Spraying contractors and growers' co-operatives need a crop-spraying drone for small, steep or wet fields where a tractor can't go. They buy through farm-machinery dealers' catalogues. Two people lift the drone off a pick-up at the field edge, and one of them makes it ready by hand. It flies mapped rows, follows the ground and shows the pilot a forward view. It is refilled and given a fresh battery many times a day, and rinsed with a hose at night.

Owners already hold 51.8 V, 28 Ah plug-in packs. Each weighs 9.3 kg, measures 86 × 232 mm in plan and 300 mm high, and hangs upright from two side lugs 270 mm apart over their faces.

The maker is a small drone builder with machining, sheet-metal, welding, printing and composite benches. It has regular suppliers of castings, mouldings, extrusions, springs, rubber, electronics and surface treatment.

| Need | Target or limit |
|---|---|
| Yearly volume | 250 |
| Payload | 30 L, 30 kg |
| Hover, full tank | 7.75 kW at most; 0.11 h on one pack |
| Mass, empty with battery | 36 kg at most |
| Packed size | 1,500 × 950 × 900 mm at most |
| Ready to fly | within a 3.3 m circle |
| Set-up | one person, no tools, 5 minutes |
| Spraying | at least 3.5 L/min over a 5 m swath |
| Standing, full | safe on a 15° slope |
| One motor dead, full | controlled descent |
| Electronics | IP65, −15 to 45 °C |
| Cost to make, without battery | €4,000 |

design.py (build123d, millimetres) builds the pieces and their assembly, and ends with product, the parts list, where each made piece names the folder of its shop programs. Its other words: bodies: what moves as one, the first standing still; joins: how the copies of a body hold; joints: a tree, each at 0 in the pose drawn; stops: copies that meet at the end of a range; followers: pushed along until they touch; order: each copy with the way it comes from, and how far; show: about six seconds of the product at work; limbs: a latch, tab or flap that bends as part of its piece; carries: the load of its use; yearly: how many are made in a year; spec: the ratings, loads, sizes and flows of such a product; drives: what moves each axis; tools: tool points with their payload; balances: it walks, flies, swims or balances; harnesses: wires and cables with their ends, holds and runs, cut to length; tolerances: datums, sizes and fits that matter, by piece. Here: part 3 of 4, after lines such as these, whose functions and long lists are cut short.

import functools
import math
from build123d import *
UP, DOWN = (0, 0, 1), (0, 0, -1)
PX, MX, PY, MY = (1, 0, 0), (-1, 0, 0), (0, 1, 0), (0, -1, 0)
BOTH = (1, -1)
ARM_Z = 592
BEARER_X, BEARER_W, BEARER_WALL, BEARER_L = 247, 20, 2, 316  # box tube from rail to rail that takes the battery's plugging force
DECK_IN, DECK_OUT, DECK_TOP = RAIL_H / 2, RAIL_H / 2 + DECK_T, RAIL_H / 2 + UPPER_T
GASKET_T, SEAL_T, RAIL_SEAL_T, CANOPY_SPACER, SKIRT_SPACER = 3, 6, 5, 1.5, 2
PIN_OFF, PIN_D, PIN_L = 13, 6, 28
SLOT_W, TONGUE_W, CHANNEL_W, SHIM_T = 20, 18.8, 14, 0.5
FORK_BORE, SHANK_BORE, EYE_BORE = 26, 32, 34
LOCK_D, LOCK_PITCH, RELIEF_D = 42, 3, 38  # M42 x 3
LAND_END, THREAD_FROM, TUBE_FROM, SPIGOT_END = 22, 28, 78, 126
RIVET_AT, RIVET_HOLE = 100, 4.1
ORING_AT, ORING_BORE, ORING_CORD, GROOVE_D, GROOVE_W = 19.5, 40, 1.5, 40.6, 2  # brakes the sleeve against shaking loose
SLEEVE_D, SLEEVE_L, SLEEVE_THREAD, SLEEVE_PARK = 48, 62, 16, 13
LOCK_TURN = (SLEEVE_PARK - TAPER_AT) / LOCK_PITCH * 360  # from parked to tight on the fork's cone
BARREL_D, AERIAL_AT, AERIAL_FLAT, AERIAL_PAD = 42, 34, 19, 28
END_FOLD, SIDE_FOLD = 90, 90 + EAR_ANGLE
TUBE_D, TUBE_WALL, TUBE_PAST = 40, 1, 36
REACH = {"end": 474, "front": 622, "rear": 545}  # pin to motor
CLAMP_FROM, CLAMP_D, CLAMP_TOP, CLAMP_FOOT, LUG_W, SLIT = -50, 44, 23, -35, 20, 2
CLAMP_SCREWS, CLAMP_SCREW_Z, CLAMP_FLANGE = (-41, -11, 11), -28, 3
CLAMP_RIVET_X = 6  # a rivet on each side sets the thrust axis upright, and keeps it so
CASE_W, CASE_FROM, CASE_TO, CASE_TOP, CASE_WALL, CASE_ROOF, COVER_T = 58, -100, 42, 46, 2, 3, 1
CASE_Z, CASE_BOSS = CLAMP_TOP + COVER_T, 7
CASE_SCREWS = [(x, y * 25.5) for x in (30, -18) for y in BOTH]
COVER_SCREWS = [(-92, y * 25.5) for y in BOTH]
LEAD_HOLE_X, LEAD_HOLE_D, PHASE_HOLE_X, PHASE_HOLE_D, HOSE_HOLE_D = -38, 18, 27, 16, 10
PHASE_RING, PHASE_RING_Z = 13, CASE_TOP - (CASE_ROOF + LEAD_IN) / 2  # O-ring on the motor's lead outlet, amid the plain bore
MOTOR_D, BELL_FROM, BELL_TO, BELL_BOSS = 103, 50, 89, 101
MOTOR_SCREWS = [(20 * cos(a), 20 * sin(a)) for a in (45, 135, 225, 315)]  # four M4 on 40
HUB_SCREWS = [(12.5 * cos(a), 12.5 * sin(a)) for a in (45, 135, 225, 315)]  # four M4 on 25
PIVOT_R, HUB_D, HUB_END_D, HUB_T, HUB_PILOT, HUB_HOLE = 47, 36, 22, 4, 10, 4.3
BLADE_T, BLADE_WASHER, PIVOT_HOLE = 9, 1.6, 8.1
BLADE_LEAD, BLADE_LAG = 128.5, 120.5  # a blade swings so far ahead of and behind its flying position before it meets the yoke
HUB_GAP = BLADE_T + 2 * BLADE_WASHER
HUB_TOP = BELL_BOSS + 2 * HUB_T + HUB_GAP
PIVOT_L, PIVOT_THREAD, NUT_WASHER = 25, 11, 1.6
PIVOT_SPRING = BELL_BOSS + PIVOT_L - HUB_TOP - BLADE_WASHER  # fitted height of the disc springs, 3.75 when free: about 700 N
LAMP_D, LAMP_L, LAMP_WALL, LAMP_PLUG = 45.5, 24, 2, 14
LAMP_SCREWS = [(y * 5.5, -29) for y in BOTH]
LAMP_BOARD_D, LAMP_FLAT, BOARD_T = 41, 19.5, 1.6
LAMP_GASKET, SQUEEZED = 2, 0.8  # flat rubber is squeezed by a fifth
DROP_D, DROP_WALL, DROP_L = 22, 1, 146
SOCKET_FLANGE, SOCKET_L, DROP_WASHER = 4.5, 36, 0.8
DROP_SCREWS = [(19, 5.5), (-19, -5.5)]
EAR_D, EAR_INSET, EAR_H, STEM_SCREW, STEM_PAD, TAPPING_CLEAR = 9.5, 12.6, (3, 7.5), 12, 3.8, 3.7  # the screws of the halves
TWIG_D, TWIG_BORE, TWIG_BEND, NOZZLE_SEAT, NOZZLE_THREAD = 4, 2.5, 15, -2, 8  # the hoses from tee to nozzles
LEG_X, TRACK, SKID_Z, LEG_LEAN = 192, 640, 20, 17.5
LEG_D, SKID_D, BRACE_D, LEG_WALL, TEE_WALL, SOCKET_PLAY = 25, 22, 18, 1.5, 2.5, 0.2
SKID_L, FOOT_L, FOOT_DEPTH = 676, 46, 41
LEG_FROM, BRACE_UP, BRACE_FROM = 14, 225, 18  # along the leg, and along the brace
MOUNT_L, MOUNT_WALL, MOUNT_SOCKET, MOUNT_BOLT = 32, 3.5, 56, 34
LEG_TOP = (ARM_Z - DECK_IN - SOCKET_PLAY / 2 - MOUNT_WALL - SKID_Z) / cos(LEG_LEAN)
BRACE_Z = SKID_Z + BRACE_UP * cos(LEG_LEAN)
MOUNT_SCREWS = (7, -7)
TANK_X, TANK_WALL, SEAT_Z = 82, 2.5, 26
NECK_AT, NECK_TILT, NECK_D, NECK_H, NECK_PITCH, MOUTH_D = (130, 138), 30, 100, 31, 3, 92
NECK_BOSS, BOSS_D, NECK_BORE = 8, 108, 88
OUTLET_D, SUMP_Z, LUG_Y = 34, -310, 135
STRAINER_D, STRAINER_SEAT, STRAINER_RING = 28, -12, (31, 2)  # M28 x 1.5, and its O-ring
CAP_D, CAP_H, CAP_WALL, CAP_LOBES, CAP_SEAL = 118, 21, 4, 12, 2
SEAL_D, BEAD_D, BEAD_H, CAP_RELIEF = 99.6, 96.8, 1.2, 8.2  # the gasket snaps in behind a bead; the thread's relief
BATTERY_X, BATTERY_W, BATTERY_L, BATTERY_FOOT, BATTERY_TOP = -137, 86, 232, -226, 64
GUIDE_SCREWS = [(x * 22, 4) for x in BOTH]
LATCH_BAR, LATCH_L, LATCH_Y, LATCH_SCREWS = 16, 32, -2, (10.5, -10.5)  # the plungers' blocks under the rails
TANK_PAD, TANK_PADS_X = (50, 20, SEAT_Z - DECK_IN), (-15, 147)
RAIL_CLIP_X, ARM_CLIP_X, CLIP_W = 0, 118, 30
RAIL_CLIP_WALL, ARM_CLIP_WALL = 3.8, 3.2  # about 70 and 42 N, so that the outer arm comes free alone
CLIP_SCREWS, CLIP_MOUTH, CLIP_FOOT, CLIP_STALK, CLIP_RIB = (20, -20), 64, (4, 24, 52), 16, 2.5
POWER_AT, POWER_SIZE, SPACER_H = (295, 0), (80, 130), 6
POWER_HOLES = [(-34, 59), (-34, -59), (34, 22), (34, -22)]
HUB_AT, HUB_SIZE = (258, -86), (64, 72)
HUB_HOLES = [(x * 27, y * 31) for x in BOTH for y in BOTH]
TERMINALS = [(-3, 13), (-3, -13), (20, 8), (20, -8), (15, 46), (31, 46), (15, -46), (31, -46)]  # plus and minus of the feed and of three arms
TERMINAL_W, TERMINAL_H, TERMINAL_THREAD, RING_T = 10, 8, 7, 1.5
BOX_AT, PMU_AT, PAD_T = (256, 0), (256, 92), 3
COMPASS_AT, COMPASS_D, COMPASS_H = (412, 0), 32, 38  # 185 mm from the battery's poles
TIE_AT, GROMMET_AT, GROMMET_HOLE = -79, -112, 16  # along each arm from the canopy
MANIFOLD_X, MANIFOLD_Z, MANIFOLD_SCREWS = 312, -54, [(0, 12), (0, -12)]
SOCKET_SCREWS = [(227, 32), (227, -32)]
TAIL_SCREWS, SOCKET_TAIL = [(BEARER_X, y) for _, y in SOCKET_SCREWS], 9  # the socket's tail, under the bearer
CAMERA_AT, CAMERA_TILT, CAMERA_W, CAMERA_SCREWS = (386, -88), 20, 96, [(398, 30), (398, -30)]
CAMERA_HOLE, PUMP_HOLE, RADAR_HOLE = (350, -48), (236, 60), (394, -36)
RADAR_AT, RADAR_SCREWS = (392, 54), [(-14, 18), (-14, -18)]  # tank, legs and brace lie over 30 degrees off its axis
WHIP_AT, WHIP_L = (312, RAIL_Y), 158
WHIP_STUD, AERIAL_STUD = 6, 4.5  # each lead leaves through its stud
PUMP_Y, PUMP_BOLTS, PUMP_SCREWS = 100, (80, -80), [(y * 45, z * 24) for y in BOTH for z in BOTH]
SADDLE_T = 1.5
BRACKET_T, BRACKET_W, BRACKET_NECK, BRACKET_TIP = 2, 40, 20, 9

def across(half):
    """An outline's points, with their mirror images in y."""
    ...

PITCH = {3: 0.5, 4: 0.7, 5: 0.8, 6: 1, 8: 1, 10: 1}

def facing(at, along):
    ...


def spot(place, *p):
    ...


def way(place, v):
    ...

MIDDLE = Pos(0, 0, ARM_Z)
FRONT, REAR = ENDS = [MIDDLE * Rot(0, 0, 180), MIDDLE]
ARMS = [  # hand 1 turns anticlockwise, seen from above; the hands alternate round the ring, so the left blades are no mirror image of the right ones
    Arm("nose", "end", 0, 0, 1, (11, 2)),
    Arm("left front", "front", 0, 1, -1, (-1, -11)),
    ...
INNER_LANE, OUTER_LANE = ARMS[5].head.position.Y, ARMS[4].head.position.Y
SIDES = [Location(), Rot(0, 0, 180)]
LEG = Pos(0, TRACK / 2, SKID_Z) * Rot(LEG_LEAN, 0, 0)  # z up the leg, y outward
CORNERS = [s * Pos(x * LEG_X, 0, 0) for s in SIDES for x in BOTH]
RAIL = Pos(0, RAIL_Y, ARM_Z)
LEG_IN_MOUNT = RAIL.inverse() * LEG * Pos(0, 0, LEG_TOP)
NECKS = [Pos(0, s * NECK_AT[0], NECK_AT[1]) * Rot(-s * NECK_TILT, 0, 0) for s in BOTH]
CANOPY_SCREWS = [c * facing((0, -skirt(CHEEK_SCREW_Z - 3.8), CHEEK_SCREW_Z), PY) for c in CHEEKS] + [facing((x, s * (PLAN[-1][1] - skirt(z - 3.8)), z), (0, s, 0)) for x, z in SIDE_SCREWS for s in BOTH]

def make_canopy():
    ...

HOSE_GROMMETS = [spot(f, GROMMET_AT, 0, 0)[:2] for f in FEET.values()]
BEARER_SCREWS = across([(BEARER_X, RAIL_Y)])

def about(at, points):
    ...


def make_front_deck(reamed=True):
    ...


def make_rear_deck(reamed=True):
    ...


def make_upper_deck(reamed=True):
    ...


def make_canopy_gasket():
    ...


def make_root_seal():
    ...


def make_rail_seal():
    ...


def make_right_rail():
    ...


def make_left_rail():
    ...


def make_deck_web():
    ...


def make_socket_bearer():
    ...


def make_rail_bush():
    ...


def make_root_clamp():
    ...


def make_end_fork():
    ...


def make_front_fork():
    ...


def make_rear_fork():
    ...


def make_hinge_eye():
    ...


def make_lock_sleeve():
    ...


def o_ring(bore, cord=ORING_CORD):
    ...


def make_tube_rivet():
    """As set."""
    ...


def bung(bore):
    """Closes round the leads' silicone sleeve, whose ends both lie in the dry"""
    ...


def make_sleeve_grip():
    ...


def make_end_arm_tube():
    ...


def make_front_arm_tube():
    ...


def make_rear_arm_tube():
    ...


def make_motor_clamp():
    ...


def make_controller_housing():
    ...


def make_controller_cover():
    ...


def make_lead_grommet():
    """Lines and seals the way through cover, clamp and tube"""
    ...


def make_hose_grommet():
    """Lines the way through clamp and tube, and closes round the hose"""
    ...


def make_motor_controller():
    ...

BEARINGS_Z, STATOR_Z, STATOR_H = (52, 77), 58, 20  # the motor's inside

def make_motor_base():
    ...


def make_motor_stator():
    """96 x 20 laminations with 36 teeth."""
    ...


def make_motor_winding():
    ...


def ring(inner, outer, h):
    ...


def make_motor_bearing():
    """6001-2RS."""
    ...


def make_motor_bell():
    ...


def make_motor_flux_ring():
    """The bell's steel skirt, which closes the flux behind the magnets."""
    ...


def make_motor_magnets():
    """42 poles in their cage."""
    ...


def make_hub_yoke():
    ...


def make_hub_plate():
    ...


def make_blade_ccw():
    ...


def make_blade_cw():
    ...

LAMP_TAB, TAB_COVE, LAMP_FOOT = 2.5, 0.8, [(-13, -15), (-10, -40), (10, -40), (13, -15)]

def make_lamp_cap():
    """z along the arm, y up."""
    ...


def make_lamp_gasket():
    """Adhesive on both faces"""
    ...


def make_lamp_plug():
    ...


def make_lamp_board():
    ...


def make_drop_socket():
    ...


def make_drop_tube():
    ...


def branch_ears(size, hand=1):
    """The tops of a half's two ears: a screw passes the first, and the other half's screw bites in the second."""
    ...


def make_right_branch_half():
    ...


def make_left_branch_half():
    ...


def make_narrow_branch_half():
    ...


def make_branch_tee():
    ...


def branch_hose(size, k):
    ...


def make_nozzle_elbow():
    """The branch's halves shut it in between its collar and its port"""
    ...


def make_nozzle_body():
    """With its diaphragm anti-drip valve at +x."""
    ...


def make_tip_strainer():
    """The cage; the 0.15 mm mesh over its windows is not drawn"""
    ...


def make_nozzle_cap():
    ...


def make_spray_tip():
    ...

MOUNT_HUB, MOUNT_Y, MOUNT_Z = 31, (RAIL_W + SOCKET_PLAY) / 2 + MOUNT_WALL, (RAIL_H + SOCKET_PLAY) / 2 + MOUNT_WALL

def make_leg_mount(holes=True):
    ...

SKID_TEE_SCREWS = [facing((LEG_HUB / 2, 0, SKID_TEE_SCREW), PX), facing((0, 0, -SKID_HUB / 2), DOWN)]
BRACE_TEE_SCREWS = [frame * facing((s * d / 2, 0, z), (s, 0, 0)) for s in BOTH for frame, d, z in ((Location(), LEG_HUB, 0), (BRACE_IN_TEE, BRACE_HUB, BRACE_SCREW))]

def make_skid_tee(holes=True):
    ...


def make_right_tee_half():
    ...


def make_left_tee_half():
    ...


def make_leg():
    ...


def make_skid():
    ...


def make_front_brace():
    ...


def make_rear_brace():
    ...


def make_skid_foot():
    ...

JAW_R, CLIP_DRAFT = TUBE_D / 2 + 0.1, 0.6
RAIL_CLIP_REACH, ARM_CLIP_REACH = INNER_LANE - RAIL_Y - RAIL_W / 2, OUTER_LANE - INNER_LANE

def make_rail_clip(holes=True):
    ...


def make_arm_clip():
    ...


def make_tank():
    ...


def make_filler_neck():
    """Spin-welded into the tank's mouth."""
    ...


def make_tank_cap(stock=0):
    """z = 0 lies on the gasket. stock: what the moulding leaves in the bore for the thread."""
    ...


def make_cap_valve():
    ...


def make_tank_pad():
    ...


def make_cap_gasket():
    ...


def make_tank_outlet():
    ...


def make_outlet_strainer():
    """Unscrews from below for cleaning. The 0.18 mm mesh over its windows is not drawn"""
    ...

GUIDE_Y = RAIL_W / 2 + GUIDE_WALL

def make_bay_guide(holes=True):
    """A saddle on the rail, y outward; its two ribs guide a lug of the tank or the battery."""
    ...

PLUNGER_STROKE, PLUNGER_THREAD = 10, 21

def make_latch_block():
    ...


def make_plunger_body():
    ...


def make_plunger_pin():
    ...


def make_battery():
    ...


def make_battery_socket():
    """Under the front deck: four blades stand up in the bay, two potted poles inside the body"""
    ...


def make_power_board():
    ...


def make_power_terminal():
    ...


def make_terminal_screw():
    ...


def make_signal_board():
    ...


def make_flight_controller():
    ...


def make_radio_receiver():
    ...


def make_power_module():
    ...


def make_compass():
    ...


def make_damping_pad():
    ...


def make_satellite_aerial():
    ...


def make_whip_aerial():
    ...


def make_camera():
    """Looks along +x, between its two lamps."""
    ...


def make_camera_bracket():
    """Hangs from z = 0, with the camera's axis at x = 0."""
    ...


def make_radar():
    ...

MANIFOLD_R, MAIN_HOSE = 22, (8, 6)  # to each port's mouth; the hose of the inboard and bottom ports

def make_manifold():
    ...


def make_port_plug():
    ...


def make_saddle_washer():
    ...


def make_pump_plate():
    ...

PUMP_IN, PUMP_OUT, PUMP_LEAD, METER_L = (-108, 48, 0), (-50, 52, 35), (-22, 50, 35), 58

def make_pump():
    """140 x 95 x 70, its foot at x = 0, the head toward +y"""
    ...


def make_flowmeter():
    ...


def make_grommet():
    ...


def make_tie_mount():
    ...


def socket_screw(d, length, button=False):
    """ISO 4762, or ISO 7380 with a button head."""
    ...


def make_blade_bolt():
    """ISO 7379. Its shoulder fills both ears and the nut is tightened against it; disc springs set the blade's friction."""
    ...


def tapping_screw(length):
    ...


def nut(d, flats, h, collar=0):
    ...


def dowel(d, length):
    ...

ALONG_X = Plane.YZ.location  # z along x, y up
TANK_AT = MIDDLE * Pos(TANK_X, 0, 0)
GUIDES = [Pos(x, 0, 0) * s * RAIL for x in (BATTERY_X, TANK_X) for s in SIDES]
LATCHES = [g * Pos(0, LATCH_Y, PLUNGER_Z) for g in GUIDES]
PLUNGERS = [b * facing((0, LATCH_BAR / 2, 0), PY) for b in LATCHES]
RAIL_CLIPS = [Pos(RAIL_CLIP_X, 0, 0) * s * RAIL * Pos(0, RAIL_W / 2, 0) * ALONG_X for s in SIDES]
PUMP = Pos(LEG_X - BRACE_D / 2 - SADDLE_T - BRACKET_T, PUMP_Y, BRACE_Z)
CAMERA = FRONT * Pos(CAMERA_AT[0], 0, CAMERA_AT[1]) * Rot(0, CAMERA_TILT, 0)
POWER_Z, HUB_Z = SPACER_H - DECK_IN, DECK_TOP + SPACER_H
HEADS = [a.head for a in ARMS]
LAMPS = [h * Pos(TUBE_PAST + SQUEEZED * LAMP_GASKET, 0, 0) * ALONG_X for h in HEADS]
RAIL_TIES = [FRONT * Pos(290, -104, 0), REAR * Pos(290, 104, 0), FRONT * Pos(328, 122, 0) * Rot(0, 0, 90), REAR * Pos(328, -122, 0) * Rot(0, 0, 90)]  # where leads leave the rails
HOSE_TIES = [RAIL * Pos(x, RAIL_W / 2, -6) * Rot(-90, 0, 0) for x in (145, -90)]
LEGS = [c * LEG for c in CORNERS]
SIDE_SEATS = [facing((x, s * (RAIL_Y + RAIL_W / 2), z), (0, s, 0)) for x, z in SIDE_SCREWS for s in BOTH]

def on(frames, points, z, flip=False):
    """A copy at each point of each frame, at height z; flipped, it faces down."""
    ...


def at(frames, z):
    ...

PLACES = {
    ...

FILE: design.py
    "Skirt spacer": [e * s for e in ENDS for s in SIDE_SEATS[2:]],
    "Canopy screw": [e * s for e in ENDS for s in CANOPY_SCREWS],
    **{f"{k.title()} fork": [a.fork for a in ARMS if a.kind == k] for k in REACH},
    **{f"{k.title()} arm tube": [a.head for a in ARMS if a.kind == k] for k in REACH},
    "Hinge eye": [a.eye for a in ARMS],
    "Hinge pin": [a.eye * facing((-PIN_OFF, -PIN_L / 2, 0), PY) for a in ARMS],
    "Hinge washer": [a.eye * facing((-PIN_OFF, s * TONGUE_W / 2, 0), (0, s, 0)) for a in ARMS for s in BOTH],
    "Lock sleeve": at([a.eye for a in ARMS], SLEEVE_PARK),
    "Sleeve grip": at([a.eye for a in ARMS if a.kind == "rear"], SLEEVE_PARK + 2),
    "Sleeve ring": at([a.eye for a in ARMS], ORING_AT),
    "Tube rivet": [a.eye * facing((0, s * TUBE_D / 2, RIVET_AT), (0, s, 0)) for a in ARMS for s in BOTH],
    "Motor clamp": HEADS,
    "Clamp screw": [h * facing((x, LUG_W / 2, CLAMP_SCREW_Z), PY) for h in HEADS for x in CLAMP_SCREWS],
    "Clamp rivet": [h * facing((CLAMP_RIVET_X, s * CLAMP_D / 2, 0), (0, s, 0)) for h in HEADS for s in BOTH],
    "Controller cover": at(HEADS, CLAMP_TOP),
    "Controller housing": at(HEADS, CASE_Z),
    "Housing screw": on(HEADS, CASE_SCREWS, CLAMP_TOP - CLAMP_FLANGE, True),
    "Cover screw": on(HEADS, COVER_SCREWS, CLAMP_TOP, True),
    "Lead grommet": on(HEADS, [(LEAD_HOLE_X, 0)], CASE_Z),
    **{f"Motor {part}": HEADS for part in ("controller", "base", "stator", "winding", "bell", "magnets")},
    "Motor flux ring": at(HEADS, BELL_FROM),
    "Motor bearing": [h * Pos(0, 0, z) for h in HEADS for z in BEARINGS_Z],
    "Motor screw": on(HEADS, MOTOR_SCREWS, CASE_TOP - CASE_ROOF, True),
    "Motor ring": on(HEADS, [(PHASE_HOLE_X, 0)], PHASE_RING_Z),
    "Hub yoke": at(HEADS, BELL_BOSS),
    "Hub plate": at(HEADS, HUB_TOP - HUB_T),
    "Hub screw": on(HEADS, HUB_SCREWS, HUB_TOP),
    "Propeller blade CCW": [b for a in ARMS if a.hand > 0 for b in a.blades],
    "Propeller blade CW": [b for a in ARMS if a.hand < 0 for b in a.blades],
    "Blade washer": [b * Pos(0, 0, z) for a in ARMS for b in a.blades for z in (-HUB_GAP / 2, BLADE_T / 2)],
    "Bolt washer": on(HEADS, across([(0, PIVOT_R)]), HUB_TOP),
    "Blade spring": on(HEADS, across([(0, PIVOT_R)]), HUB_TOP + BLADE_WASHER),
    "Blade bolt": on(HEADS, across([(0, PIVOT_R)]), BELL_BOSS + PIVOT_L),
    "Nut washer": on(HEADS, across([(0, PIVOT_R)]), BELL_BOSS, True),
    "Blade nut": on(HEADS, across([(0, PIVOT_R)]), BELL_BOSS - NUT_WASHER, True),
    "Red lamp cap": [p for a, p in zip(ARMS, LAMPS) if a.end == 0],
    "Green lamp cap": [p for a, p in zip(ARMS, LAMPS) if a.end == 1],
    "Lamp plug": at(LAMPS, LAMP_L),
    "Lamp gasket": at(LAMPS, -SQUEEZED * LAMP_GASKET),
    "Lamp board": LAMPS,
    "Lamp screw": on(LAMPS, LAMP_SCREWS, LAMP_TAB),
    "Drop socket": at(HEADS, CLAMP_FOOT),
    "Hose grommet": at(HEADS, CLAMP_FOOT),
    "Drop washer": on(HEADS, DROP_SCREWS, CLAMP_FOOT - SOCKET_FLANGE, True),
    "Drop screw": on(HEADS, DROP_SCREWS, CLAMP_FOOT - SOCKET_FLANGE - DROP_WASHER, True),
    "Drop tube": [a.drop for a in ARMS],
    **{f"{hand} branch half": [a.branch * s * Rot(90, 0, 0) for a in ARMS if a.side] for hand, s in zip(("Right", "Left"), SIDES)},
    "Narrow branch half": [a.branch * s * Rot(90, 0, 0) for a in ARMS if not a.side for s in SIDES],
    "Branch screw": [a.branch * s * Rot(90, 0, 0) * Pos(*branch_ears("wide" if a.side else "narrow", hand)[0]) for a in ARMS for s, hand in zip(SIDES, BOTH)],
    "Stem screw": [a.drop * facing((0, s * DROP_D / 2, STEM_SCREW), (0, s, 0)) for a in ARMS for s in BOTH],
    "Branch tee": [a.branch for a in ARMS],
    "Outer branch hose": [a.branch for a in ARMS if a.side],
    "Inner branch hose": [a.branch * SIDES[1] for a in ARMS if a.side],
    "Narrow branch hose": [a.branch * s for a in ARMS if not a.side for s in SIDES],
    **{part: [n for a in ARMS for n in a.nozzles] for part in ("Nozzle elbow", "Nozzle body", "Nozzle cap", "Spray tip", "Tip strainer")},
    "Leg mount": [c * RAIL for c in CORNERS],
    "Mount screw": [c * RAIL * facing((x, MOUNT_Y - 0.05, 0), PY) for c in CORNERS for x in MOUNT_SCREWS],
    "Leg": LEGS,
    "Leg bolt": [p * facing((MOUNT_HUB / 2, 0, LEG_TOP - MOUNT_BOLT), PX) for p in LEGS],
    "Leg nut": [p * facing((-MOUNT_HUB / 2, 0, LEG_TOP - MOUNT_BOLT), MX) for p in LEGS],
    "Skid tee": LEGS,
    "Right tee half": at(LEGS, BRACE_UP),
    "Left tee half": at(LEGS, BRACE_UP),
    "Tee screw": [p * s for p in at(LEGS, BRACE_UP) for s in BRACE_TEE_SCREWS] + [p * s for p in LEGS for s in SKID_TEE_SCREWS],
    "Skid": [s * LEG for s in SIDES],
    "Skid foot": [s * LEG * facing((e * (SKID_L / 2 - FOOT_DEPTH), 0, 0), (e, 0, 0)) for s in SIDES for e in BOTH],
    "Front brace": [Pos(-LEG_X, 0, BRACE_Z)],
    "Rear brace": [Pos(LEG_X, 0, BRACE_Z)],
    "Rail clip": RAIL_CLIPS,
    "Clip screw": [c * facing((CLIP_FOOT[0] - 0.17, 0, z), PX) for c in RAIL_CLIPS for z in CLIP_SCREWS],
    "Arm clip": [Pos(ARM_CLIP_X, 0, 0) * s * Pos(0, INNER_LANE, ARM_Z) * ALONG_X for s in SIDES],
    "Bay guide": GUIDES,
    "Guide screw": [g * facing((x, GUIDE_Y - 0.1, z), PY) for g in GUIDES for x, z in GUIDE_SCREWS],
    "Latch block": LATCHES,
    "Latch screw": on(LATCHES, [(x, -LATCH_Y) for x in LATCH_SCREWS], -LATCH_BAR / 2, True),
    "Plunger body": PLUNGERS,
    "Plunger pin": PLUNGERS,
    "Tank pad": [Pos(x, 0, DECK_IN) * s * RAIL for s in SIDES for x in TANK_PADS_X],
    "Tank": [TANK_AT],
    "Filler neck": [TANK_AT * n for n in NECKS],
    "Cap gasket": at([TANK_AT * n for n in NECKS], NECK_H - (1 - SQUEEZED) * CAP_SEAL),
    "Tank cap": at([TANK_AT * n for n in NECKS], NECK_H + SQUEEZED * CAP_SEAL),
    "Cap valve": at([TANK_AT * n for n in NECKS], NECK_H + SQUEEZED * CAP_SEAL + 2),
    "Tank outlet": at([TANK_AT], SUMP_Z),
    "Outlet strainer": at([TANK_AT], SUMP_Z),
    "Strainer ring": at([TANK_AT], SUMP_Z + STRAINER_SEAT - STRAINER_RING[1] / 2),
    "Battery": [MIDDLE * Pos(BATTERY_X, 0, 0)],
    "Battery socket": [FRONT],
    "Socket screw": on([FRONT], SOCKET_SCREWS, -DECK_IN),
    "Socket bearer": on([FRONT], [(BEARER_X, 0)], -DECK_OUT - BEARER_W / 2),
    "Bearer screw": on([FRONT], BEARER_SCREWS, -DECK_OUT - BEARER_WALL, True),
    "Tail screw": on([FRONT], TAIL_SCREWS, -DECK_OUT - BEARER_W - SOCKET_TAIL, True),
    "Power board": on(ENDS, [POWER_AT], POWER_Z),
    "Power terminal": on(ENDS, about(POWER_AT, TERMINALS), POWER_Z + BOARD_T),
    "Terminal screw": on(ENDS, about(POWER_AT, TERMINALS), POWER_Z + BOARD_T + TERMINAL_H + RING_T),
    "Signal board": on(ENDS, [HUB_AT], HUB_Z),
    "Board spacer": on(ENDS, about(POWER_AT, POWER_HOLES), -DECK_IN) + on(ENDS, about(HUB_AT, HUB_HOLES), DECK_TOP),
    "Board screw": on(ENDS, about(POWER_AT, POWER_HOLES), POWER_Z + BOARD_T) + on(ENDS, about(HUB_AT, HUB_HOLES), HUB_Z + BOARD_T),
    "Board nut": on(ENDS, about(POWER_AT, POWER_HOLES), -DECK_OUT, True) + on(ENDS, about(HUB_AT, HUB_HOLES), DECK_IN, True),
    "Damping pad": on(ENDS, [BOX_AT], DECK_TOP),
    "Flight controller": on([FRONT], [BOX_AT], DECK_TOP + PAD_T),
    "Radio receiver": on([REAR], [BOX_AT], DECK_TOP + PAD_T),
    "Power module": on([FRONT], [PMU_AT], DECK_TOP),
    "Compass": on([FRONT], [COMPASS_AT], DECK_TOP),
    "Satellite aerial": [a.foot * Pos(AERIAL_AT, 0, AERIAL_FLAT) for a in ARMS if a.kind == "rear"],
    "Whip aerial": on([REAR], across([WHIP_AT]), -DECK_OUT),
    "Whip nut": on([REAR], across([WHIP_AT]), -DECK_IN),
    "Camera": [CAMERA],
    "Camera bracket": on([FRONT], [(CAMERA_AT[0], 0)], -DECK_OUT),
    "Camera screw": [CAMERA * facing((0, s * (CAMERA_W / 2 + BRACKET_T), 0), (0, s, 0)) for s in BOTH],
    "Bracket screw": on([FRONT], CAMERA_SCREWS, -DECK_OUT - BRACKET_T, True),
    "Bracket nut": on([FRONT], CAMERA_SCREWS, -DECK_IN),
    "Radar": on([REAR], [RADAR_AT], -DECK_OUT),
    "Manifold": on(ENDS, [(MANIFOLD_X, 0)], -DECK_OUT),
    "Port plug": on([FRONT], [(MANIFOLD_X, 0)], MANIFOLD_Z - MANIFOLD_R),
    "Floor screw": on(ENDS, about((MANIFOLD_X, 0), MANIFOLD_SCREWS), -DECK_IN) + on([REAR], about(RADAR_AT, RADAR_SCREWS), -DECK_IN),
    "Grommet": on(ENDS, HOSE_GROMMETS, -DECK_OUT) + on([FRONT], [CAMERA_HOLE], -DECK_OUT) + on([REAR], [PUMP_HOLE, RADAR_HOLE], -DECK_OUT),
    "Tie mount": [a.foot * Pos(TIE_AT, 0, -DECK_IN) for a in ARMS] + at(RAIL_TIES, -DECK_IN) + HOSE_TIES,
    "Pump plate": [PUMP * ALONG_X],
    "Pump": [PUMP],
    "Pump screw": [PUMP * facing((BRACKET_T, y, z), PX) for y, z in PUMP_SCREWS],
    "Saddle washer": [Pos(LEG_X, PUMP_Y + y, BRACE_Z) * s * Pos(-BRACE_D / 2 - SADDLE_T, 0, 0) * ALONG_X for s in SIDES for y in PUMP_BOLTS],
    "Pump bolt": [PUMP * facing((BRACKET_T + BRACE_D + 2 * SADDLE_T, y, 0), PX) for y in PUMP_BOLTS],
    "Pump nut": [PUMP * facing((0, y, 0), MX) for y in PUMP_BOLTS],
    "Flowmeter": [PUMP * Pos(*PUMP_OUT)],
}


def copies(name, piece):
    return [place * piece for place in PLACES[name]]


if __name__ == "__main__":
    assembly = Compound(children=[
        *copies("Right rail", make_right_rail()),  # Right rail
        *copies("Left rail", make_left_rail()),  # Left rail
        *copies("Front deck", make_front_deck()),  # Front deck
        *copies("Rear deck", make_rear_deck()),  # Rear deck
        *copies("Upper deck", make_upper_deck()),  # Upper deck
        *copies("Deck web", make_deck_web()),  # Deck web
        *copies("Rail dowel", dowel(4, 6)),  # Rail dowel
        *copies("Rail bush", make_rail_bush()),  # Rail bush
        *copies("Deck screw, thread lock", socket_screw(4, 6, button=True)),  # Deck screw, thread lock
        *copies("Root clamp", make_root_clamp()),  # Root clamp
        *copies("Root dowel", dowel(4, 6)),  # Root dowel
        *copies("Root bolt", socket_screw(4, 55)),  # Root bolt
        *copies("Root nut", nut(4, 7, 3.2, 1.8)),  # Root nut
        *copies("Root seal", make_root_seal()),  # Root seal
        *copies("Root bung", bung(SHANK_BORE)),  # Root bung
        *copies("Eye bung", bung(EYE_BORE)),  # Eye bung
        *copies("Rail seal", make_rail_seal()),  # Rail seal
        *copies("Canopy", make_canopy()),  # Canopy
        *copies("Canopy gasket", make_canopy_gasket()),  # Canopy gasket
        *copies("Canopy spacer", ring(4.3, 12, CANOPY_SPACER)),  # Canopy spacer
        *copies("Skirt spacer", ring(4.3, 12, SKIRT_SPACER)),  # Skirt spacer
        *copies("Canopy screw", socket_screw(4, 8, button=True)),  # Canopy screw
        *copies("End fork", make_end_fork()),  # End fork
        *copies("Front fork", make_front_fork()),  # Front fork
        *copies("Rear fork", make_rear_fork()),  # Rear fork
        *copies("End arm tube", make_end_arm_tube()),  # End arm tube
        *copies("Front arm tube", make_front_arm_tube()),  # Front arm tube
        *copies("Rear arm tube", make_rear_arm_tube()),  # Rear arm tube
        *copies("Hinge eye", make_hinge_eye()),  # Hinge eye
        *copies("Hinge pin", dowel(PIN_D, PIN_L)),  # Hinge pin
        *copies("Hinge washer", ring(6.1, 10, SHIM_T)),  # Hinge washer
        *copies("Lock sleeve", make_lock_sleeve()),  # Lock sleeve
        *copies("Sleeve grip", make_sleeve_grip()),  # Sleeve grip

        *copies("Sleeve ring", o_ring(ORING_BORE)),  # Sleeve ring
        *copies("Tube rivet", make_tube_rivet()),  # Tube rivet
        *copies("Motor clamp", make_motor_clamp()),  # Motor clamp
        *copies("Clamp screw", socket_screw(4, 20)),  # Clamp screw
        *copies("Clamp rivet", make_tube_rivet()),  # Clamp rivet
        *copies("Controller cover", make_controller_cover()),  # Controller cover
        *copies("Controller housing", make_controller_housing()),  # Controller housing
        *copies("Housing screw", socket_screw(3, 12)),  # Housing screw
        *copies("Cover screw", socket_screw(3, 8)),  # Cover screw
        *copies("Lead grommet", make_lead_grommet()),  # Lead grommet
        *copies("Motor controller", make_motor_controller()),  # Motor controller
        *copies("Motor base", make_motor_base()),  # Motor base
        *copies("Motor stator", make_motor_stator()),  # Motor stator
        *copies("Motor winding", make_motor_winding()),  # Motor winding
        *copies("Motor bell", make_motor_bell()),  # Motor bell
        *copies("Motor flux ring", make_motor_flux_ring()),  # Motor flux ring
        *copies("Motor magnets", make_motor_magnets()),  # Motor magnets
        *copies("Motor bearing", make_motor_bearing()),  # Motor bearing
        *copies("Motor screw", socket_screw(4, 10)),  # Motor screw
        *copies("Motor ring", o_ring(PHASE_RING)),  # Motor ring
        *copies("Hub yoke", make_hub_yoke()),  # Hub yoke
        *copies("Hub plate", make_hub_plate()),  # Hub plate
        *copies("Hub screw", socket_screw(4, 30)),  # Hub screw
        *copies("Propeller blade CCW", make_blade_ccw()),  # Propeller blade CCW
        *copies("Propeller blade CW", make_blade_cw()),  # Propeller blade CW
        *copies("Blade washer", ring(8.4, 16, BLADE_WASHER)),  # Blade washer
        *copies("Bolt washer", ring(8.4, 16, BLADE_WASHER)),  # Bolt washer
        *copies("Blade spring", ring(8.2, 16, PIVOT_SPRING)),  # Blade spring
        *copies("Blade bolt", make_blade_bolt()),  # Blade bolt
        *copies("Nut washer", ring(6.4, 12, NUT_WASHER)),  # Nut washer
        *copies("Blade nut", nut(6, 10, 5.2, 1.8)),  # Blade nut
        *copies("Red lamp cap", make_lamp_cap()),  # Red lamp cap
        *copies("Green lamp cap", make_lamp_cap()),  # Green lamp cap
        *copies("Lamp plug", make_lamp_plug()),  # Lamp plug
        *copies("Lamp gasket", make_lamp_gasket()),  # Lamp gasket
        *copies("Lamp board", make_lamp_board()),  # Lamp board
        *copies("Lamp screw", socket_screw(3, 10)),  # Lamp screw
        *copies("Drop socket", make_drop_socket()),  # Drop socket
        *copies("Hose grommet", make_hose_grommet()),  # Hose grommet
        *copies("Drop washer", ring(4.3, 9, DROP_WASHER)),  # Drop washer
        *copies("Drop screw", socket_screw(4, 12)),  # Drop screw
        *copies("Drop tube", make_drop_tube()),  # Drop tube
        *copies("Right branch half", make_right_branch_half()),  # Right branch half
        *copies("Left branch half", make_left_branch_half()),  # Left branch half
        *copies("Narrow branch half", make_narrow_branch_half()),  # Narrow branch half
        *copies("Branch screw", tapping_screw(9.5)),  # Branch screw
        *copies("Stem screw", tapping_screw(6.5)),  # Stem screw
        *copies("Branch tee", make_branch_tee()),  # Branch tee
        *copies("Outer branch hose", branch_hose("wide", 0)),  # Outer branch hose
        *copies("Inner branch hose", branch_hose("wide", 1)),  # Inner branch hose
        *copies("Narrow branch hose", branch_hose("narrow", 0)),  # Narrow branch hose
        *copies("Nozzle body", make_nozzle_body()),  # Nozzle body
        *copies("Nozzle cap", make_nozzle_cap()),  # Nozzle cap
        *copies("Spray tip", make_spray_tip()),  # Spray tip
        *copies("Tip strainer", make_tip_strainer()),  # Tip strainer
        *copies("Nozzle elbow", make_nozzle_elbow()),  # Nozzle elbow
        *copies("Leg mount", make_leg_mount()),  # Leg mount
        *copies("Mount screw", socket_screw(4, 8, button=True)),  # Mount screw
        *copies("Leg", make_leg()),  # Leg
        *copies("Leg bolt", socket_screw(4, 40)),  # Leg bolt
        *copies("Leg nut", nut(4, 7, 3.2, 1.8)),  # Leg nut
        *copies("Skid tee", make_skid_tee()),  # Skid tee
        *copies("Right tee half", make_right_tee_half()),  # Right tee half
        *copies("Left tee half", make_left_tee_half()),  # Left tee half
        *copies("Tee screw", tapping_screw(9.5)),  # Tee screw
        *copies("Skid", make_skid()),  # Skid
        *copies("Skid foot", make_skid_foot()),  # Skid foot
        *copies("Front brace", make_front_brace()),  # Front brace
        *copies("Rear brace", make_rear_brace()),  # Rear brace
        *copies("Rail clip", make_rail_clip()),  # Rail clip
        *copies("Clip screw", socket_screw(4, 8, button=True)),  # Clip screw
        *copies("Arm clip", make_arm_clip()),  # Arm clip
        *copies("Bay guide", make_bay_guide()),  # Bay guide
        *copies("Guide screw", socket_screw(4, 8, button=True)),  # Guide screw
        *copies("Latch block", make_latch_block()),  # Latch block
        *copies("Latch screw", socket_screw(4, 20)),  # Latch screw
        *copies("Plunger body", make_plunger_body()),  # Plunger body
        *copies("Plunger pin", make_plunger_pin()),  # Plunger pin
        *copies("Tank pad", make_tank_pad()),  # Tank pad
        *copies("Tank", make_tank()),  # Tank
        *copies("Filler neck", make_filler_neck()),  # Filler neck
        *copies("Cap gasket", make_cap_gasket()),  # Cap gasket
        *copies("Tank cap", make_tank_cap()),  # Tank cap
        *copies("Cap valve", make_cap_valve()),  # Cap valve
        *copies("Tank outlet", make_tank_outlet()),  # Tank outlet
        *copies("Outlet strainer", make_outlet_strainer()),  # Outlet strainer
        *copies("Strainer ring", o_ring(*STRAINER_RING)),  # Strainer ring
        *copies("Battery", make_battery()),  # Battery
        *copies("Battery socket", make_battery_socket()),  # Battery socket
        *copies("Socket screw", socket_screw(4, 10)),  # Socket screw
        *copies("Socket bearer", make_socket_bearer()),  # Socket bearer
        *copies("Bearer screw", socket_screw(4, 8, button=True)),  # Bearer screw
        *copies("Tail screw", socket_screw(4, 12)),  # Tail screw
        *copies("Power board", make_power_board()),  # Power board
        *copies("Power terminal", make_power_terminal()),  # Power terminal
        *copies("Terminal screw", make_terminal_screw()),  # Terminal screw
        *copies("Signal board", make_signal_board()),  # Signal board
        *copies("Board spacer", ring(3.2, 6, SPACER_H)),  # Board spacer
        *copies("Board screw", socket_screw(3, 16)),  # Board screw
        *copies("Board nut", nut(3, 5.5, 2.4, 1.6)),  # Board nut
        *copies("Damping pad", make_damping_pad()),  # Damping pad
        *copies("Flight controller", make_flight_controller()),  # Flight controller
        *copies("Radio receiver", make_radio_receiver()),  # Radio receiver
        *copies("Power module", make_power_module()),  # Power module
        *copies("Compass", make_compass()),  # Compass
        *copies("Satellite aerial", make_satellite_aerial()),  # Satellite aerial
        *copies("Whip aerial", make_whip_aerial()),  # Whip aerial
        *copies("Whip nut", nut(6, 10, 3.2)),  # Whip nut
        *copies("Camera", make_camera()),  # Camera
        *copies("Camera bracket", make_camera_bracket()),  # Camera bracket
        *copies("Camera screw", socket_screw(4, 8, button=True)),  # Camera screw
        *copies("Bracket screw", socket_screw(4, 10)),  # Bracket screw
        *copies("Bracket nut", nut(4, 7, 3.2, 1.8)),  # Bracket nut
        *copies("Radar", make_radar()),  # Radar
        *copies("Manifold", make_manifold()),  # Manifold
        *copies("Port plug", make_port_plug()),  # Port plug
        *copies("Floor screw", socket_screw(3, 8)),  # Floor screw
        *copies("Grommet", make_grommet()),  # Grommet
        *copies("Tie mount", make_tie_mount()),  # Tie mount
        *copies("Pump plate", make_pump_plate()),  # Pump plate
        *copies("Pump", make_pump()),  # Pump
        *copies("Pump screw", socket_screw(4, 8, button=True)),  # Pump screw
        *copies("Saddle washer", make_saddle_washer()),  # Saddle washer
        *copies("Pump bolt", socket_screw(4, 30)),  # Pump bolt
        *copies("Pump nut", nut(4, 7, 3.2, 1.8)),  # Pump nut
        *copies("Flowmeter", make_flowmeter()),  # Flowmeter
    ])


# ---------------------------------------------------------------- the product

def every(name):
    return [f"{name}-{k + 1}" for k in range(len(PLACES[name]))]


def place_of(copy):
    name, _, k = copy.rpartition("-")
    return PLACES[name][int(k) - 1]


def share(name, k, of=6):
    """The copies that fall to the k-th of so many like sub-assemblies."""
    n = len(PLACES[name]) // of
    return every(name)[k * n:(k + 1) * n]


def own(i):
    """The copies of arm i that differ from arm to arm."""
    a = ARMS[i]
    rank = lambda key: sum(key(b) == key(a) for b in ARMS[:i])
    kind, drop = rank(lambda b: b.kind), rank(lambda b: bool(b.side))
    return dict(
        fork=f"{a.kind.title()} fork-{kind + 1}",
        tube=f"{a.kind.title()} arm tube-{kind + 1}",
        grip=[f"Sleeve grip-{kind + 1}"] if a.kind == "rear" else [],
        clip=[f"Arm clip-{2 - kind}"] if a.kind == "front" else [],
        keeper=f"{'Rail' if a.kind == 'front' else 'Arm'} clip-{2 - kind}",
        lamp=f"{('Red', 'Green')[a.end]} lamp cap-{rank(lambda b: b.end) + 1}",
        blades=share("Propeller blade CCW" if a.hand > 0 else "Propeller blade CW", rank(lambda b: b.hand), 3),
        halves=[f"{hand} branch half-{drop + 1}" for hand in ("Right", "Left")] if a.side else share("Narrow branch half", drop, 2),
        hoses=[f"{which} branch hose-{drop + 1}" for which in ("Outer", "Inner")] if a.side else share("Narrow branch hose", drop, 2),
    )


def thread(male, d, pitch, start, end):
    return {"male": male, "d": d, "pitch": pitch, "from": start, "to": end}


def tapped(d, mouths, along, depth):
    return [thread(False, d, PITCH[d], m, tuple(Vector(m) + Vector(along) * depth)) for m in mouths]


def made(material, finish, *names):
    return {n: {"folder": n.lower().replace(" ", "_"), "material": material, "finish": finish} for n in names}


def unit(name, material, finish, grams, threads=None):
    return {"bought": name, "material": material, "finish": finish, "grams": grams, **({"threads": threads} if threads else {})}


ANODISED, BLACK = "#2b2b2d anodised aluminium", "#303032 plastic"
MOTOR = "brushless outrunner motor 9620, 100 rpm/V, 51.8 V, 5.3 kW peak, sensorless, with N42SH magnets and two 6001-2RS bearings"
NOZZLE = "anti-drip spray nozzle with sealed M10x1 swivel, 100 mesh strainer, bayonet cap and ceramic flat-fan tip 110-01"  # twelve give 4 L/min at 2.2 bar: 15 W of the pump's 60
PLUNGER = "stainless indexing plunger M10x1, 5 mm pin, 10 mm stroke, with its spring and a rest position"
PROPELLER = "36 inch folding propeller blade, carbon-filled nylon, "
STANDARD = {  # screws and nuts are A2-70; a screw in a tapped metal hole is thread-locked, by a nylon patch where it passes PC or PC-ABS
    "ISO7380 M4x6": ["Deck screw, thread lock"], "ISO7380 M4x8": ["Canopy screw", "Mount screw", "Clip screw", "Guide screw", "Camera screw", "Pump screw", "Bearer screw"],
    "ISO4762 M3x8": ["Cover screw", "Floor screw"], "ISO4762 M3x10": ["Lamp screw"], "ISO4762 M3x12": ["Housing screw"], "ISO4762 M3x16": ["Board screw"],
    "ISO4762 M4x10": ["Motor screw", "Socket screw", "Bracket screw"], "ISO4762 M4x12": ["Drop screw", "Tail screw"], "ISO4762 M4x20": ["Clamp screw", "Latch screw"], "ISO4762 M4x30": ["Hub screw", "Pump bolt"],
    "ISO4762 M4x40": ["Leg bolt"], "ISO4762 M4x55": ["Root bolt"], "ISO7089 M4": ["Drop washer"], "ISO7089 M6": ["Nut washer"], "ISO7089 M8": ["Bolt washer"], "TAPPING 3.5x9.5": ["Tee screw", "Branch screw"], "TAPPING 3.5x6.5": ["Stem screw"],
    "ISO10511 M3": ["Board nut"], "ISO10511 M4": ["Root nut", "Leg nut", "Bracket nut", "Pump nut"], "ISO7040 M6": ["Blade nut"],
    "ISO2338 4x6": ["Root dowel", "Rail dowel"], "ISO4035 M6": ["Whip nut"],
}
pieces = {
    **made("PC-ABS", "#ee0f2d plastic", "Canopy"),
    **made("aluminium 7075-T6", ANODISED, "Front deck", "Rear deck", "Upper deck", "End fork", "Front fork", "Rear fork", "Hinge eye", "Lock sleeve", "Hub yoke", "Hub plate"),
    **made("aluminium 6061-T6", ANODISED, "Right rail", "Left rail", "Deck web", "Root clamp", "End arm tube", "Front arm tube", "Rear arm tube", "Motor clamp", "Controller housing", "Drop tube", "Leg", "Skid", "Front brace", "Rear brace", "Latch block", "Socket bearer"),
    **made("aluminium 5052-H32", ANODISED, "Controller cover", "Camera bracket", "Pump plate"),
    **made("PA6-GF30", BLACK, "Sleeve grip", "Drop socket", "Right branch half", "Left branch half", "Narrow branch half", "Leg mount", "Skid tee", "Right tee half", "Left tee half", "Bay guide", "Rail clip", "Arm clip"),
    **made("rubber EPDM", "black rubber", "Skid foot", "Cap gasket", "Tank pad", "Lamp gasket"),
    **made("foam", "black foam", "Canopy gasket", "Root seal", "Rail seal", "Damping pad"),
    **made("HDPE", "#dcdcdc plastic", "Tank", "Filler neck"),
    **made("PP", "#3c3c3e plastic", "Tank cap"),
    **made("FR4", "green", "Power board", "Signal board", "Lamp board"),
    "Red lamp cap": {"folder": "lamp_cap", "material": "PC", "finish": "#c4161c plastic"},
    "Green lamp cap": {"folder": "lamp_cap", "material": "PC", "finish": "#3aa527 plastic"},
    **{n: {"bought": size, "finish": "blackened stainless steel"} for size, names in STANDARD.items() for n in names},
    "Motor base": unit(MOTOR, "aluminium", ANODISED, 110, tapped(4, [(*p, CASE_TOP) for p in MOTOR_SCREWS], UP, 7.5)),
    "Motor stator": unit(MOTOR, "electrical steel", "steel", 390),
    "Motor winding": unit(MOTOR, "copper", "copper", 210),
    "Motor bearing": unit(MOTOR, "stainless steel", "steel", 21),
    "Motor bell": unit(MOTOR, "aluminium", "#34363a anodised aluminium", 140, tapped(4, [(*p, BELL_BOSS) for p in HUB_SCREWS], DOWN, 11.5)),
    "Motor flux ring": unit(MOTOR, "mild steel S235", "#34363a paint", 132),
    "Motor magnets": unit(MOTOR, "neodymium", "nickel", 63),
    "Motor controller": unit("potted FOC speed controller 14S 120 A, with a 12 V lamp output and a two-way signal wire that reports its supply current", "epoxy", BLACK, 130),
    "Propeller blade CCW": unit(PROPELLER + "anticlockwise", "PA6-GF30", "#404042 plastic", 120),
    "Propeller blade CW": unit(PROPELLER + "clockwise", "PA6-GF30", "#404042 plastic", 120),
    "Hinge pin": unit(f"hardened dowel pin ISO 8734 {PIN_D} m6 x {PIN_L}, martensitic stainless C1, 460-560 HV", "stainless steel 420", "blackened stainless steel", 6),
    "Hinge washer": unit("thrust washer 6.1 x 10 x 0.5", "acetal (POM)", BLACK, 0.05),
    "Lamp plug": unit("blanking plug for a 14 mm hole", "rubber EPDM", "black rubber", 1),
    "Hose grommet": unit("sleeve grommet for a 10 mm hole and a 6 mm hose", "rubber EPDM", "black rubber", 0.8),
    "Lead grommet": unit("flanged sleeve grommet for an 18 mm hole", "rubber EPDM", "black rubber", 0.8),
    "Rail bush": unit("oval flanged cable bush 16 x 36", "rubber EPDM", "black rubber", 2),
    "Branch tee": unit("push-in reducing tee, one 6 mm and two 4 mm ports, 10 bar", "PP", BLACK, 3),
    "Nozzle elbow": unit("push-in elbow, 4 mm to M10x1 female, 10 bar", "PP", BLACK, 3, tapped(10, [(0, 0, NOZZLE_SEAT)], UP, NOZZLE_THREAD + 2)),
    **{f"{which} branch hose": {**unit("PU hose 4 x 2.5, 10 bar, cut to length", "TPU", BLACK, grams), "tube": TWIG_D} for which, grams in (("Outer", 0.9), ("Inner", 1.7), ("Narrow", 0.8))},
    "Nozzle body": unit(NOZZLE, "PA6", BLACK, 20, [thread(True, 10, 1, (0, 0, NOZZLE_SEAT), (0, 0, NOZZLE_SEAT + NOZZLE_THREAD))]),
    "Nozzle cap": unit(NOZZLE, "PA6", "#e2b81c plastic", 5),
    "Spray tip": unit(NOZZLE, "ceramic", "#e2b81c plastic", 2),
    "Tip strainer": unit(NOZZLE, "PP", "#2f8f4a plastic", 0.5),
    "Plunger body": unit(PLUNGER, "stainless steel 303", "black", 11, [thread(True, 10, 1, (0, 0, 0), (0, 0, -PLUNGER_THREAD))]),
    "Plunger pin": unit(PLUNGER, "stainless steel 303", "black", 9),
    "Tank outlet": unit("spin-weld tank boss M28x1.5", "HDPE", "#dcdcdc plastic", 10, [thread(False, STRAINER_D, 1.5, (0, 0, STRAINER_SEAT), (0, 0, TANK_WALL))]),
    "Outlet strainer": unit("screw-in suction strainer M28x1.5, 80 mesh, with elbow and self-sealing coupling for 12 mm hose", "PP", BLACK, 24, [thread(True, STRAINER_D, 1.5, (0, 0, STRAINER_SEAT), (0, 0, 0))]),
    "Strainer ring": {"bought": "ORING {}x{}".format(*STRAINER_RING), "material": "rubber FKM", "finish": "black rubber"},
    "Battery": unit("plug-in lithium-polymer battery 51.8 V 28 Ah, with protection board, fuse, thermistor and power switch", "PC-ABS", "#c2c2c4 plastic", 9300),
    "Battery socket": unit("floating blind-mate battery socket 300 A, anti-spark, with its gasket and leads", "PA6-GF30 V0", BLACK, 110, tapped(4, [(*p, -DECK_OUT) for p in SOCKET_SCREWS], DOWN, 10)),
    "Canopy spacer": unit("self-adhesive nylon spacer 4.3 x 12 x 1.5", "PA6", BLACK, 0.2),
    "Skirt spacer": unit("self-adhesive nylon spacer 4.3 x 12 x 2", "PA6", BLACK, 0.2),
    "Power terminal": unit("16-pin board terminal with M5 thread, 180 A", "brass C360", "tin", 6, tapped(5, [(0, 0, TERMINAL_H)], DOWN, TERMINAL_THREAD)),
    "Terminal screw": unit("button screw M5x8 with captive conical spring washer", "stainless steel 304", "stainless steel", 2.6, [thread(True, 5, 0.8, (0, 0, 0), (0, 0, -TERMINAL_THREAD))]),
    "Compass": unit("CAN compass module 12 V 0.3 W, on a self-adhesive stand", "ASA", BLACK, 16),
    "Board spacer": unit("nylon spacer 3.2 x 6 x 6", "PA6", BLACK, 0.2),
    "Flight controller": unit("flight controller 12 V 5 W, with inertial unit, barometer, two-way motor signals and current limiting", "aluminium", "#4a4c50 anodised aluminium", 90),
    "Radio receiver": unit("radio link and two-aerial RTK satellite receiver 12 V 8 W", "aluminium", ANODISED, 95),
    "Power module": unit("power management module 14S with two separate current-limited 12 V outputs, 1 A and 4 A, fused, on mounting tape", "aluminium", ANODISED, 45),
    "Satellite aerial": unit("helical GNSS antenna with M10x1 hollow stud and bare-ended RG178 lead", "ASA", BLACK, 25, [thread(True, 10, 1, (0, 0, 0), (0, 0, -AERIAL_STUD))]),
    "Whip aerial": unit("2.4 GHz whip antenna with M6 hollow bulkhead stud and bare-ended RG178 lead", "TPU", BLACK, 16, [thread(True, 6, 1, (0, 0, 0), (0, 0, WHIP_STUD))]),
    "Blade washer": {"bought": "NYLON M8", "finish": BLACK},
    "Blade bolt": unit("shoulder screw 8 x 25 with M6 end, class 12.9, zinc-flake coated", "alloy steel 42CrMo4", "black zinc steel", 15, [thread(True, 6, 1, (0, 0, -PIVOT_L), (0, 0, -PIVOT_L - PIVOT_THREAD))]),
    "Blade spring": unit("pack of three stainless disc springs DIN 2093 A16 in series, 3.75 mm free", "stainless spring steel 301", "blackened stainless steel", 3),  # drawn as one ring
    **{name: {**unit("closed-end blind rivet 4 x 8", "aluminium", ANODISED, 0.5), "set": True} for name in ("Tube rivet", "Clamp rivet")},
    "Motor ring": {"bought": f"ORING {PHASE_RING}x{ORING_CORD}", "material": "rubber EPDM", "finish": "black rubber"},
    "Sleeve ring": {"bought": f"ORING {ORING_BORE}x{ORING_CORD}", "material": "rubber EPDM", "finish": "black rubber"},
    "Root bung": unit("split cable bung for a 32 mm bore and a 13 mm sleeve", "rubber EPDM", "black rubber", 4),
    "Eye bung": unit("cable bung for a 34 mm bore and a 13 mm sleeve", "rubber EPDM", "black rubber", 4),
    "Cap valve": unit("umbrella air-inlet valve 13 mm, opens at 5 mbar", "rubber FKM", "black rubber", 0.3),
    "Saddle washer": unit("saddle washer M4 for 18 mm tube", "aluminium", ANODISED, 1),
    "Camera": unit("FPV camera with two LED lamps 12 V 8 W, IP67", "aluminium", ANODISED, 85, [t for s in BOTH for t in tapped(4, [(0, s * CAMERA_W / 2, 0)], (0, -s, 0), 8)]),
    "Radar": unit("terrain-following radar 24 GHz 12 V 2 W, IP67", "ASA", BLACK, 85, tapped(3, [(*p, 0) for p in RADAR_SCREWS], DOWN, 7)),
    "Manifold": unit("push-in manifold, two 8 mm and three 6 mm ports", "acetal (POM)", BLACK, 30, tapped(3, [(*p, 0) for p in MANIFOLD_SCREWS], DOWN, 7)),
    "Port plug": unit("push-in blanking plug", "acetal (POM)", BLACK, 1),
    "Grommet": unit("membrane grommet for a 16 mm hole in 1.5 mm sheet", "rubber EPDM", "black rubber", 1),  # drawn without the pierced skin that closes on the lead
    "Tie mount": unit("self-adhesive stand-off cable tie mount", "PA6", BLACK, 2),
    "Pump": unit("brushless diaphragm pump 44-61 V 60 W, 8 L/min, 5 bar, with its fused controller, IP67", "PP", BLACK, 685, tapped(4, [(0, y, z) for y, z in PUMP_SCREWS], MX, 8) + [thread(False, 12, 1.5, PUMP_OUT, (*PUMP_OUT[:2], PUMP_OUT[2] - 13))]),
    "Flowmeter": unit("turbine flowmeter 5 V, 0.3-8 L/min, M12x1.5 to 8 mm push-in", "acetal (POM)", BLACK, 45, [thread(True, 12, 1.5, (0, 0, 0), (0, 0, -10))]),
}
pieces["Hinge eye"]["threads"] = [thread(True, LOCK_D, LOCK_PITCH, (0, 0, THREAD_FROM), (0, 0, TUBE_FROM))]
pieces["Lock sleeve"]["threads"] = [thread(False, LOCK_D, LOCK_PITCH, (0, 0, SLEEVE_L - SLEEVE_THREAD), (0, 0, SLEEVE_L))]
pieces["Filler neck"]["threads"] = [thread(True, NECK_D, NECK_PITCH, (0, 0, NECK_BOSS + 2), (0, 0, NECK_H))]
pieces["Tank cap"]["threads"] = [thread(False, NECK_D, NECK_PITCH, (0, 0, CAP_WALL - CAP_H), (0, 0, -CAP_RELIEF))]

LOWER_DECKS = ["Front deck-1", "Rear deck-1"]
LATCH_NAMES = ["right latch", "left latch", "right tank latch", "left tank latch"]
RAIL_ENDS = ["Left rail-1", "Right rail-1", "Right rail-1", "Left rail-1"]
bodies = {"frame": ["Right rail-1"], "battery": ["Battery-1"], **{n: [pin] for n, pin in zip(LATCH_NAMES, every("Plunger pin"))}}
joints = [{"name": n, "type": "slide", "on": "frame", "moves": n, "at": spot(p, 0, 0, 0), "axis": way(p, UP), "range": [0, PLUNGER_STROKE]} for n, p in zip(LATCH_NAMES, PLUNGERS)]
joints.append({"name": "battery", "type": "slide", "on": "frame", "moves": "battery", "at": (BATTERY_X, 0, ARM_Z), "axis": UP, "range": [0, 300], "comes_out": True, "holds_by": ["Plunger pin-1", "Battery-1"], "after": {"right latch": PLUNGER_STROKE, "left latch": PLUNGER_STROKE}})
for name, cap, gasket, place in zip(("right cap", "left cap"), every("Tank cap"), every("Cap gasket"), PLACES["Tank cap"]):
    bodies[name] = [cap, gasket]
    joints.append({"name": name, "type": "screw", "on": "frame", "moves": name, "at": spot(place, 0, 0, 0), "axis": way(place, UP), "pitch": NECK_PITCH, "range": [0, (CAP_H - CAP_WALL) / NECK_PITCH * 360], "comes_out": True})
joins = [
    *[[f"Skid foot-{k + 1}", f"Skid-{k // 2 + 1}", "press"] for k in range(4)],
    *[[f"Canopy gasket-{e + 1}", d, "glue"] for e, d in enumerate(LOWER_DECKS)],
    *[[g, LOWER_DECKS[e], "snap"] for g, e in zip(every("Grommet"), (0, 0, 0, 1, 1, 1, 0, 1, 1))],
    *[[f"Damping pad-{e + 1}", other, "glue"] for e, box in enumerate(("Flight controller-1", "Radio receiver-1")) for other in (box, f"Upper deck-{e + 1}")],
    *[[f"Tie mount-{k + 7}", other, "glue"] for k, other in enumerate(2 * LOWER_DECKS + 2 * ["Right rail-1"])],
    *[[c, other, "glue"] for c, other in zip(every("Canopy spacer"), ("Deck web-1", "Deck web-2", "Left rail-1", "Right rail-1", "Deck web-5", "Deck web-6", "Right rail-1", "Left rail-1"))],
    *[[c, other, "glue"] for name in ("Rail seal", "Rail bush", "Skirt spacer") for c, other in zip(every(name), RAIL_ENDS)],
    *[[c, RAIL_ENDS[k // 2 % 4], "press"] for k, c in enumerate(every("Rail dowel"))],
    *[[c, f"Power board-{e + 1}", "solder"] for e in (0, 1) for c in share("Power terminal", e, 2)],
    *[[c, other, "glue"] for c, other in zip(every("Tank pad"), 2 * ["Right rail-1"] + 2 * ["Left rail-1"])],
    *[[c, cap, "snap"] for name in ("Cap valve", "Cap gasket") for c, cap in zip(every(name), every("Tank cap"))],
    ["Power module-1", "Upper deck-1", "glue"], ["Compass-1", "Upper deck-1", "glue"], ["Port plug-1", "Manifold-1", "press"], *[[c, "Tank-1", "weld"] for c in ["Tank outlet-1", *every("Filler neck")]],
    # The tank lifts out like the battery, once its plungers are drawn and its hose is uncoupled; it has no joint here
    *[["Tank-1", seat, "rests"] for seat in ["Bay guide-3", "Bay guide-4", *every("Tank pad")]],
]
stops, drives, limbs, followers, spread = [], [], [], [], {}
for i, a in enumerate(ARMS):
    mine, n = own(i), i + 1
    fold, rotor = f"{a.name} fold", f"{a.name} rotor"
    parts = lambda *names: [c for name in names for c in share(name, i)]
    bodies[f"{a.name} arm"] = [mine["tube"], mine["lamp"], *mine["clip"], *mine["halves"], *mine["hoses"], *parts(
        "Hinge eye", "Hinge pin", "Hinge washer", "Sleeve ring", "Tube rivet", "Motor clamp", "Clamp screw", "Controller cover", "Controller housing", "Housing screw", "Cover screw",
        "Motor controller", "Motor base", "Motor stator", "Motor winding", "Motor bearing", "Motor screw", "Lamp plug", "Lamp board", "Lamp screw",
        "Eye bung", "Clamp rivet", "Lead grommet", "Hose grommet", "Motor ring", "Lamp gasket",
        "Drop socket", "Drop washer", "Drop screw", "Drop tube", "Stem screw", "Branch screw", "Branch tee", "Nozzle elbow", "Nozzle body", "Nozzle cap", "Spray tip", "Tip strainer")]
    bodies[f"{a.name} sleeve"] = parts("Lock sleeve") + mine["grip"]
    bodies[rotor] = parts("Motor bell", "Motor flux ring", "Motor magnets", "Hub yoke", "Hub plate", "Hub screw", "Blade washer", "Bolt washer", "Blade spring", "Blade bolt", "Nut washer", "Blade nut")
    first = {fold.replace("front", "rear"): SIDE_FOLD} if a.kind == "front" else {}  # the outer arm opens before the inner one
    opened = {**first, fold: a.fold}
    swung = {f"{a.name} blade {k + 1}": -s * 90 - swing for k, (s, swing) in enumerate(zip(BOTH, a.swing))}
    spread.update(swung)
    joints.append({"name": fold, "type": "hinge", "on": "frame", "moves": f"{a.name} arm", "at": spot(a.fork, -PIN_OFF, 0, 0), "axis": way(a.fork, PY), "range": [0, a.fold], "after": first,
                   "holds_by": [mine["keeper"], mine["tube"]] if a.side else "hand"})  # folded, a side arm sits in its clip and an end arm hangs; open, the lock sleeve holds either
    joints.append({"name": f"{a.name} lock", "type": "screw", "on": f"{a.name} arm", "moves": f"{a.name} sleeve", "at": spot(a.eye, 0, 0, THREAD_FROM), "axis": way(a.eye, DOWN), "pitch": LOCK_PITCH, "range": [-360, LOCK_TURN], "after": opened})  # one turn back, its thread meets the tube's end
    joints.append({"name": rotor, "type": "hinge", "on": f"{a.name} arm", "moves": rotor, "at": spot(a.head, 0, 0, STATOR_Z), "axis": way(a.head, (0, 0, a.hand)), "after": {**opened, **swung}})
    for (name, angle), copy, place in zip(swung.items(), mine["blades"], a.blades):
        bodies[name] = [copy]
        last = angle + math.copysign(BLADE_LEAD if angle * a.hand > 0 else BLADE_LAG, angle)
        joints.append({"name": name, "type": "hinge", "on": rotor, "moves": name, "at": spot(place, 0, 0, 0), "axis": way(place, UP), "range": sorted([0, last]), "after": opened,
                       "holds_by": [share("Blade washer", i)[2 * mine["blades"].index(copy)], copy]})
    stops += [{"joint": fold, "at": angle, "between": [f"Hinge eye-{n}", mine["fork"]]} for angle in (0, a.fold)]
    stops.append({"joint": f"{a.name} lock", "at": LOCK_TURN, "between": [f"Lock sleeve-{n}", mine["fork"]]})
    drives.append({"joint": rotor, "by": [f"Motor stator-{n}", f"Motor magnets-{n}"], "rated": 5, "peak": 11, "speed": 24000})
    joins += [
        [f"Root clamp-{n}", mine["fork"], "clamp"], [f"Root dowel-{n}", f"Root clamp-{n}", "press"], [f"Root seal-{n}", f"Root clamp-{n}", "glue"],
        [f"Tie mount-{n}", LOWER_DECKS[a.end], "glue"], [mine["tube"], f"Hinge eye-{n}", "glue"], [f"Motor clamp-{n}", mine["tube"], "clamp"],
        [f"Motor controller-{n}", f"Controller housing-{n}", "glue"], [f"Lamp plug-{n}", mine["lamp"], "snap"], [f"Drop tube-{n}", f"Drop socket-{n}", "glue"],
        [f"Hinge pin-{n}", f"Hinge eye-{n}", "glue"],  # a slip fit, sealed and held by retaining compound; in flight the sleeve covers both its ends
        [f"Controller cover-{n}", f"Controller housing-{n}", "glue"],  # a bead of silicone sealant round the rim
        [f"Lamp gasket-{n}", f"Motor clamp-{n}", "glue"], [f"Lamp gasket-{n}", mine["lamp"], "glue"],
        [f"Eye bung-{n}", f"Hinge eye-{n}", "press"], [f"Lead grommet-{n}", f"Controller cover-{n}", "press"], [f"Hose grommet-{n}", f"Motor clamp-{n}", "press"],
        *[[twig, fitting, "press"] for twig, elbow in zip(mine["hoses"], parts("Nozzle elbow")) for fitting in (elbow, f"Branch tee-{n}")],
        *[[half, elbow, "clamp"] for half in mine["halves"] for elbow in parts("Nozzle elbow")],
        [f"Motor ring-{n}", f"Motor base-{n}", "press"], [f"Sleeve ring-{n}", f"Hinge eye-{n}", "press"],  # each is stretched into its groove
        *[[grip, f"Lock sleeve-{n}", "glue"] for grip in mine["grip"]], *[[c, mine["tube"], "glue"] for c in mine["clip"]],
        [f"Root bung-{n}", mine["fork"], "press"], *[[rivet, f"Hinge eye-{n}", "stake"] for rivet in parts("Tube rivet")], *[[rivet, mine["tube"], "stake"] for rivet in parts("Clamp rivet")],
    ]
    for jaw, s in zip(("upper", "lower"), BOTH) if a.side else ():
        x, wall = (RAIL_CLIP_REACH, RAIL_CLIP_WALL) if a.kind == "front" else (ARM_CLIP_REACH, ARM_CLIP_WALL)
        name, clip, r = f"{a.name} {jaw} jaw", mine["keeper"], JAW_R + wall / 2
        root = CLIP_STALK / 2 + 0.5
        low, high = sorted((s * root, s * (r + 4)))
        limbs.append({"name": name, "of": clip, "box": [[x - r - 4, low, -CLIP_W], [x + r, high, CLIP_W]], "at": spot(place_of(clip), x - math.sqrt(r * r - root * root), s * root, 0), "axis": way(place_of(clip), (0, 0, s)), "range": [0, 5]})
        followers.append({"joint": name, "between": [name, mine["tube"]], "toward": -1})


def put(what, along=None, travel=60):
    return {"put": [what] if isinstance(what, str) else what, **({"from": along, "travel": travel} if along else {})}


def fit(names, local=UP, travel=60):
    """Steps that bring each copy in along an axis of its own."""
    ways = {}
    for c in [names] if isinstance(names, str) else names:
        ways.setdefault(tuple(round(v, 6) for v in way(place_of(c), local)), []).append(c)
    return [put(cs, along, travel) for along, cs in ways.items()]


def built(name, steps, along, travel):
    return [{"group": name, "steps": steps}, put("@" + name, along, travel)]


def trestle(brace, corners):
    steps = [put(brace)]
    for k in corners:
        n = k + 1
        steps += [*fit(f"Left tee half-{n}", MX), *fit(f"Leg-{n}", PX), *fit(f"Right tee half-{n}", PX), *fit(share("Tee screw", k), UP, 15)]
        steps += [*fit(f"Leg mount-{n}", way(LEG_IN_MOUNT, UP), 80), *fit(f"Leg bolt-{n}"), *fit(f"Leg nut-{n}", UP, 20)]
    return steps
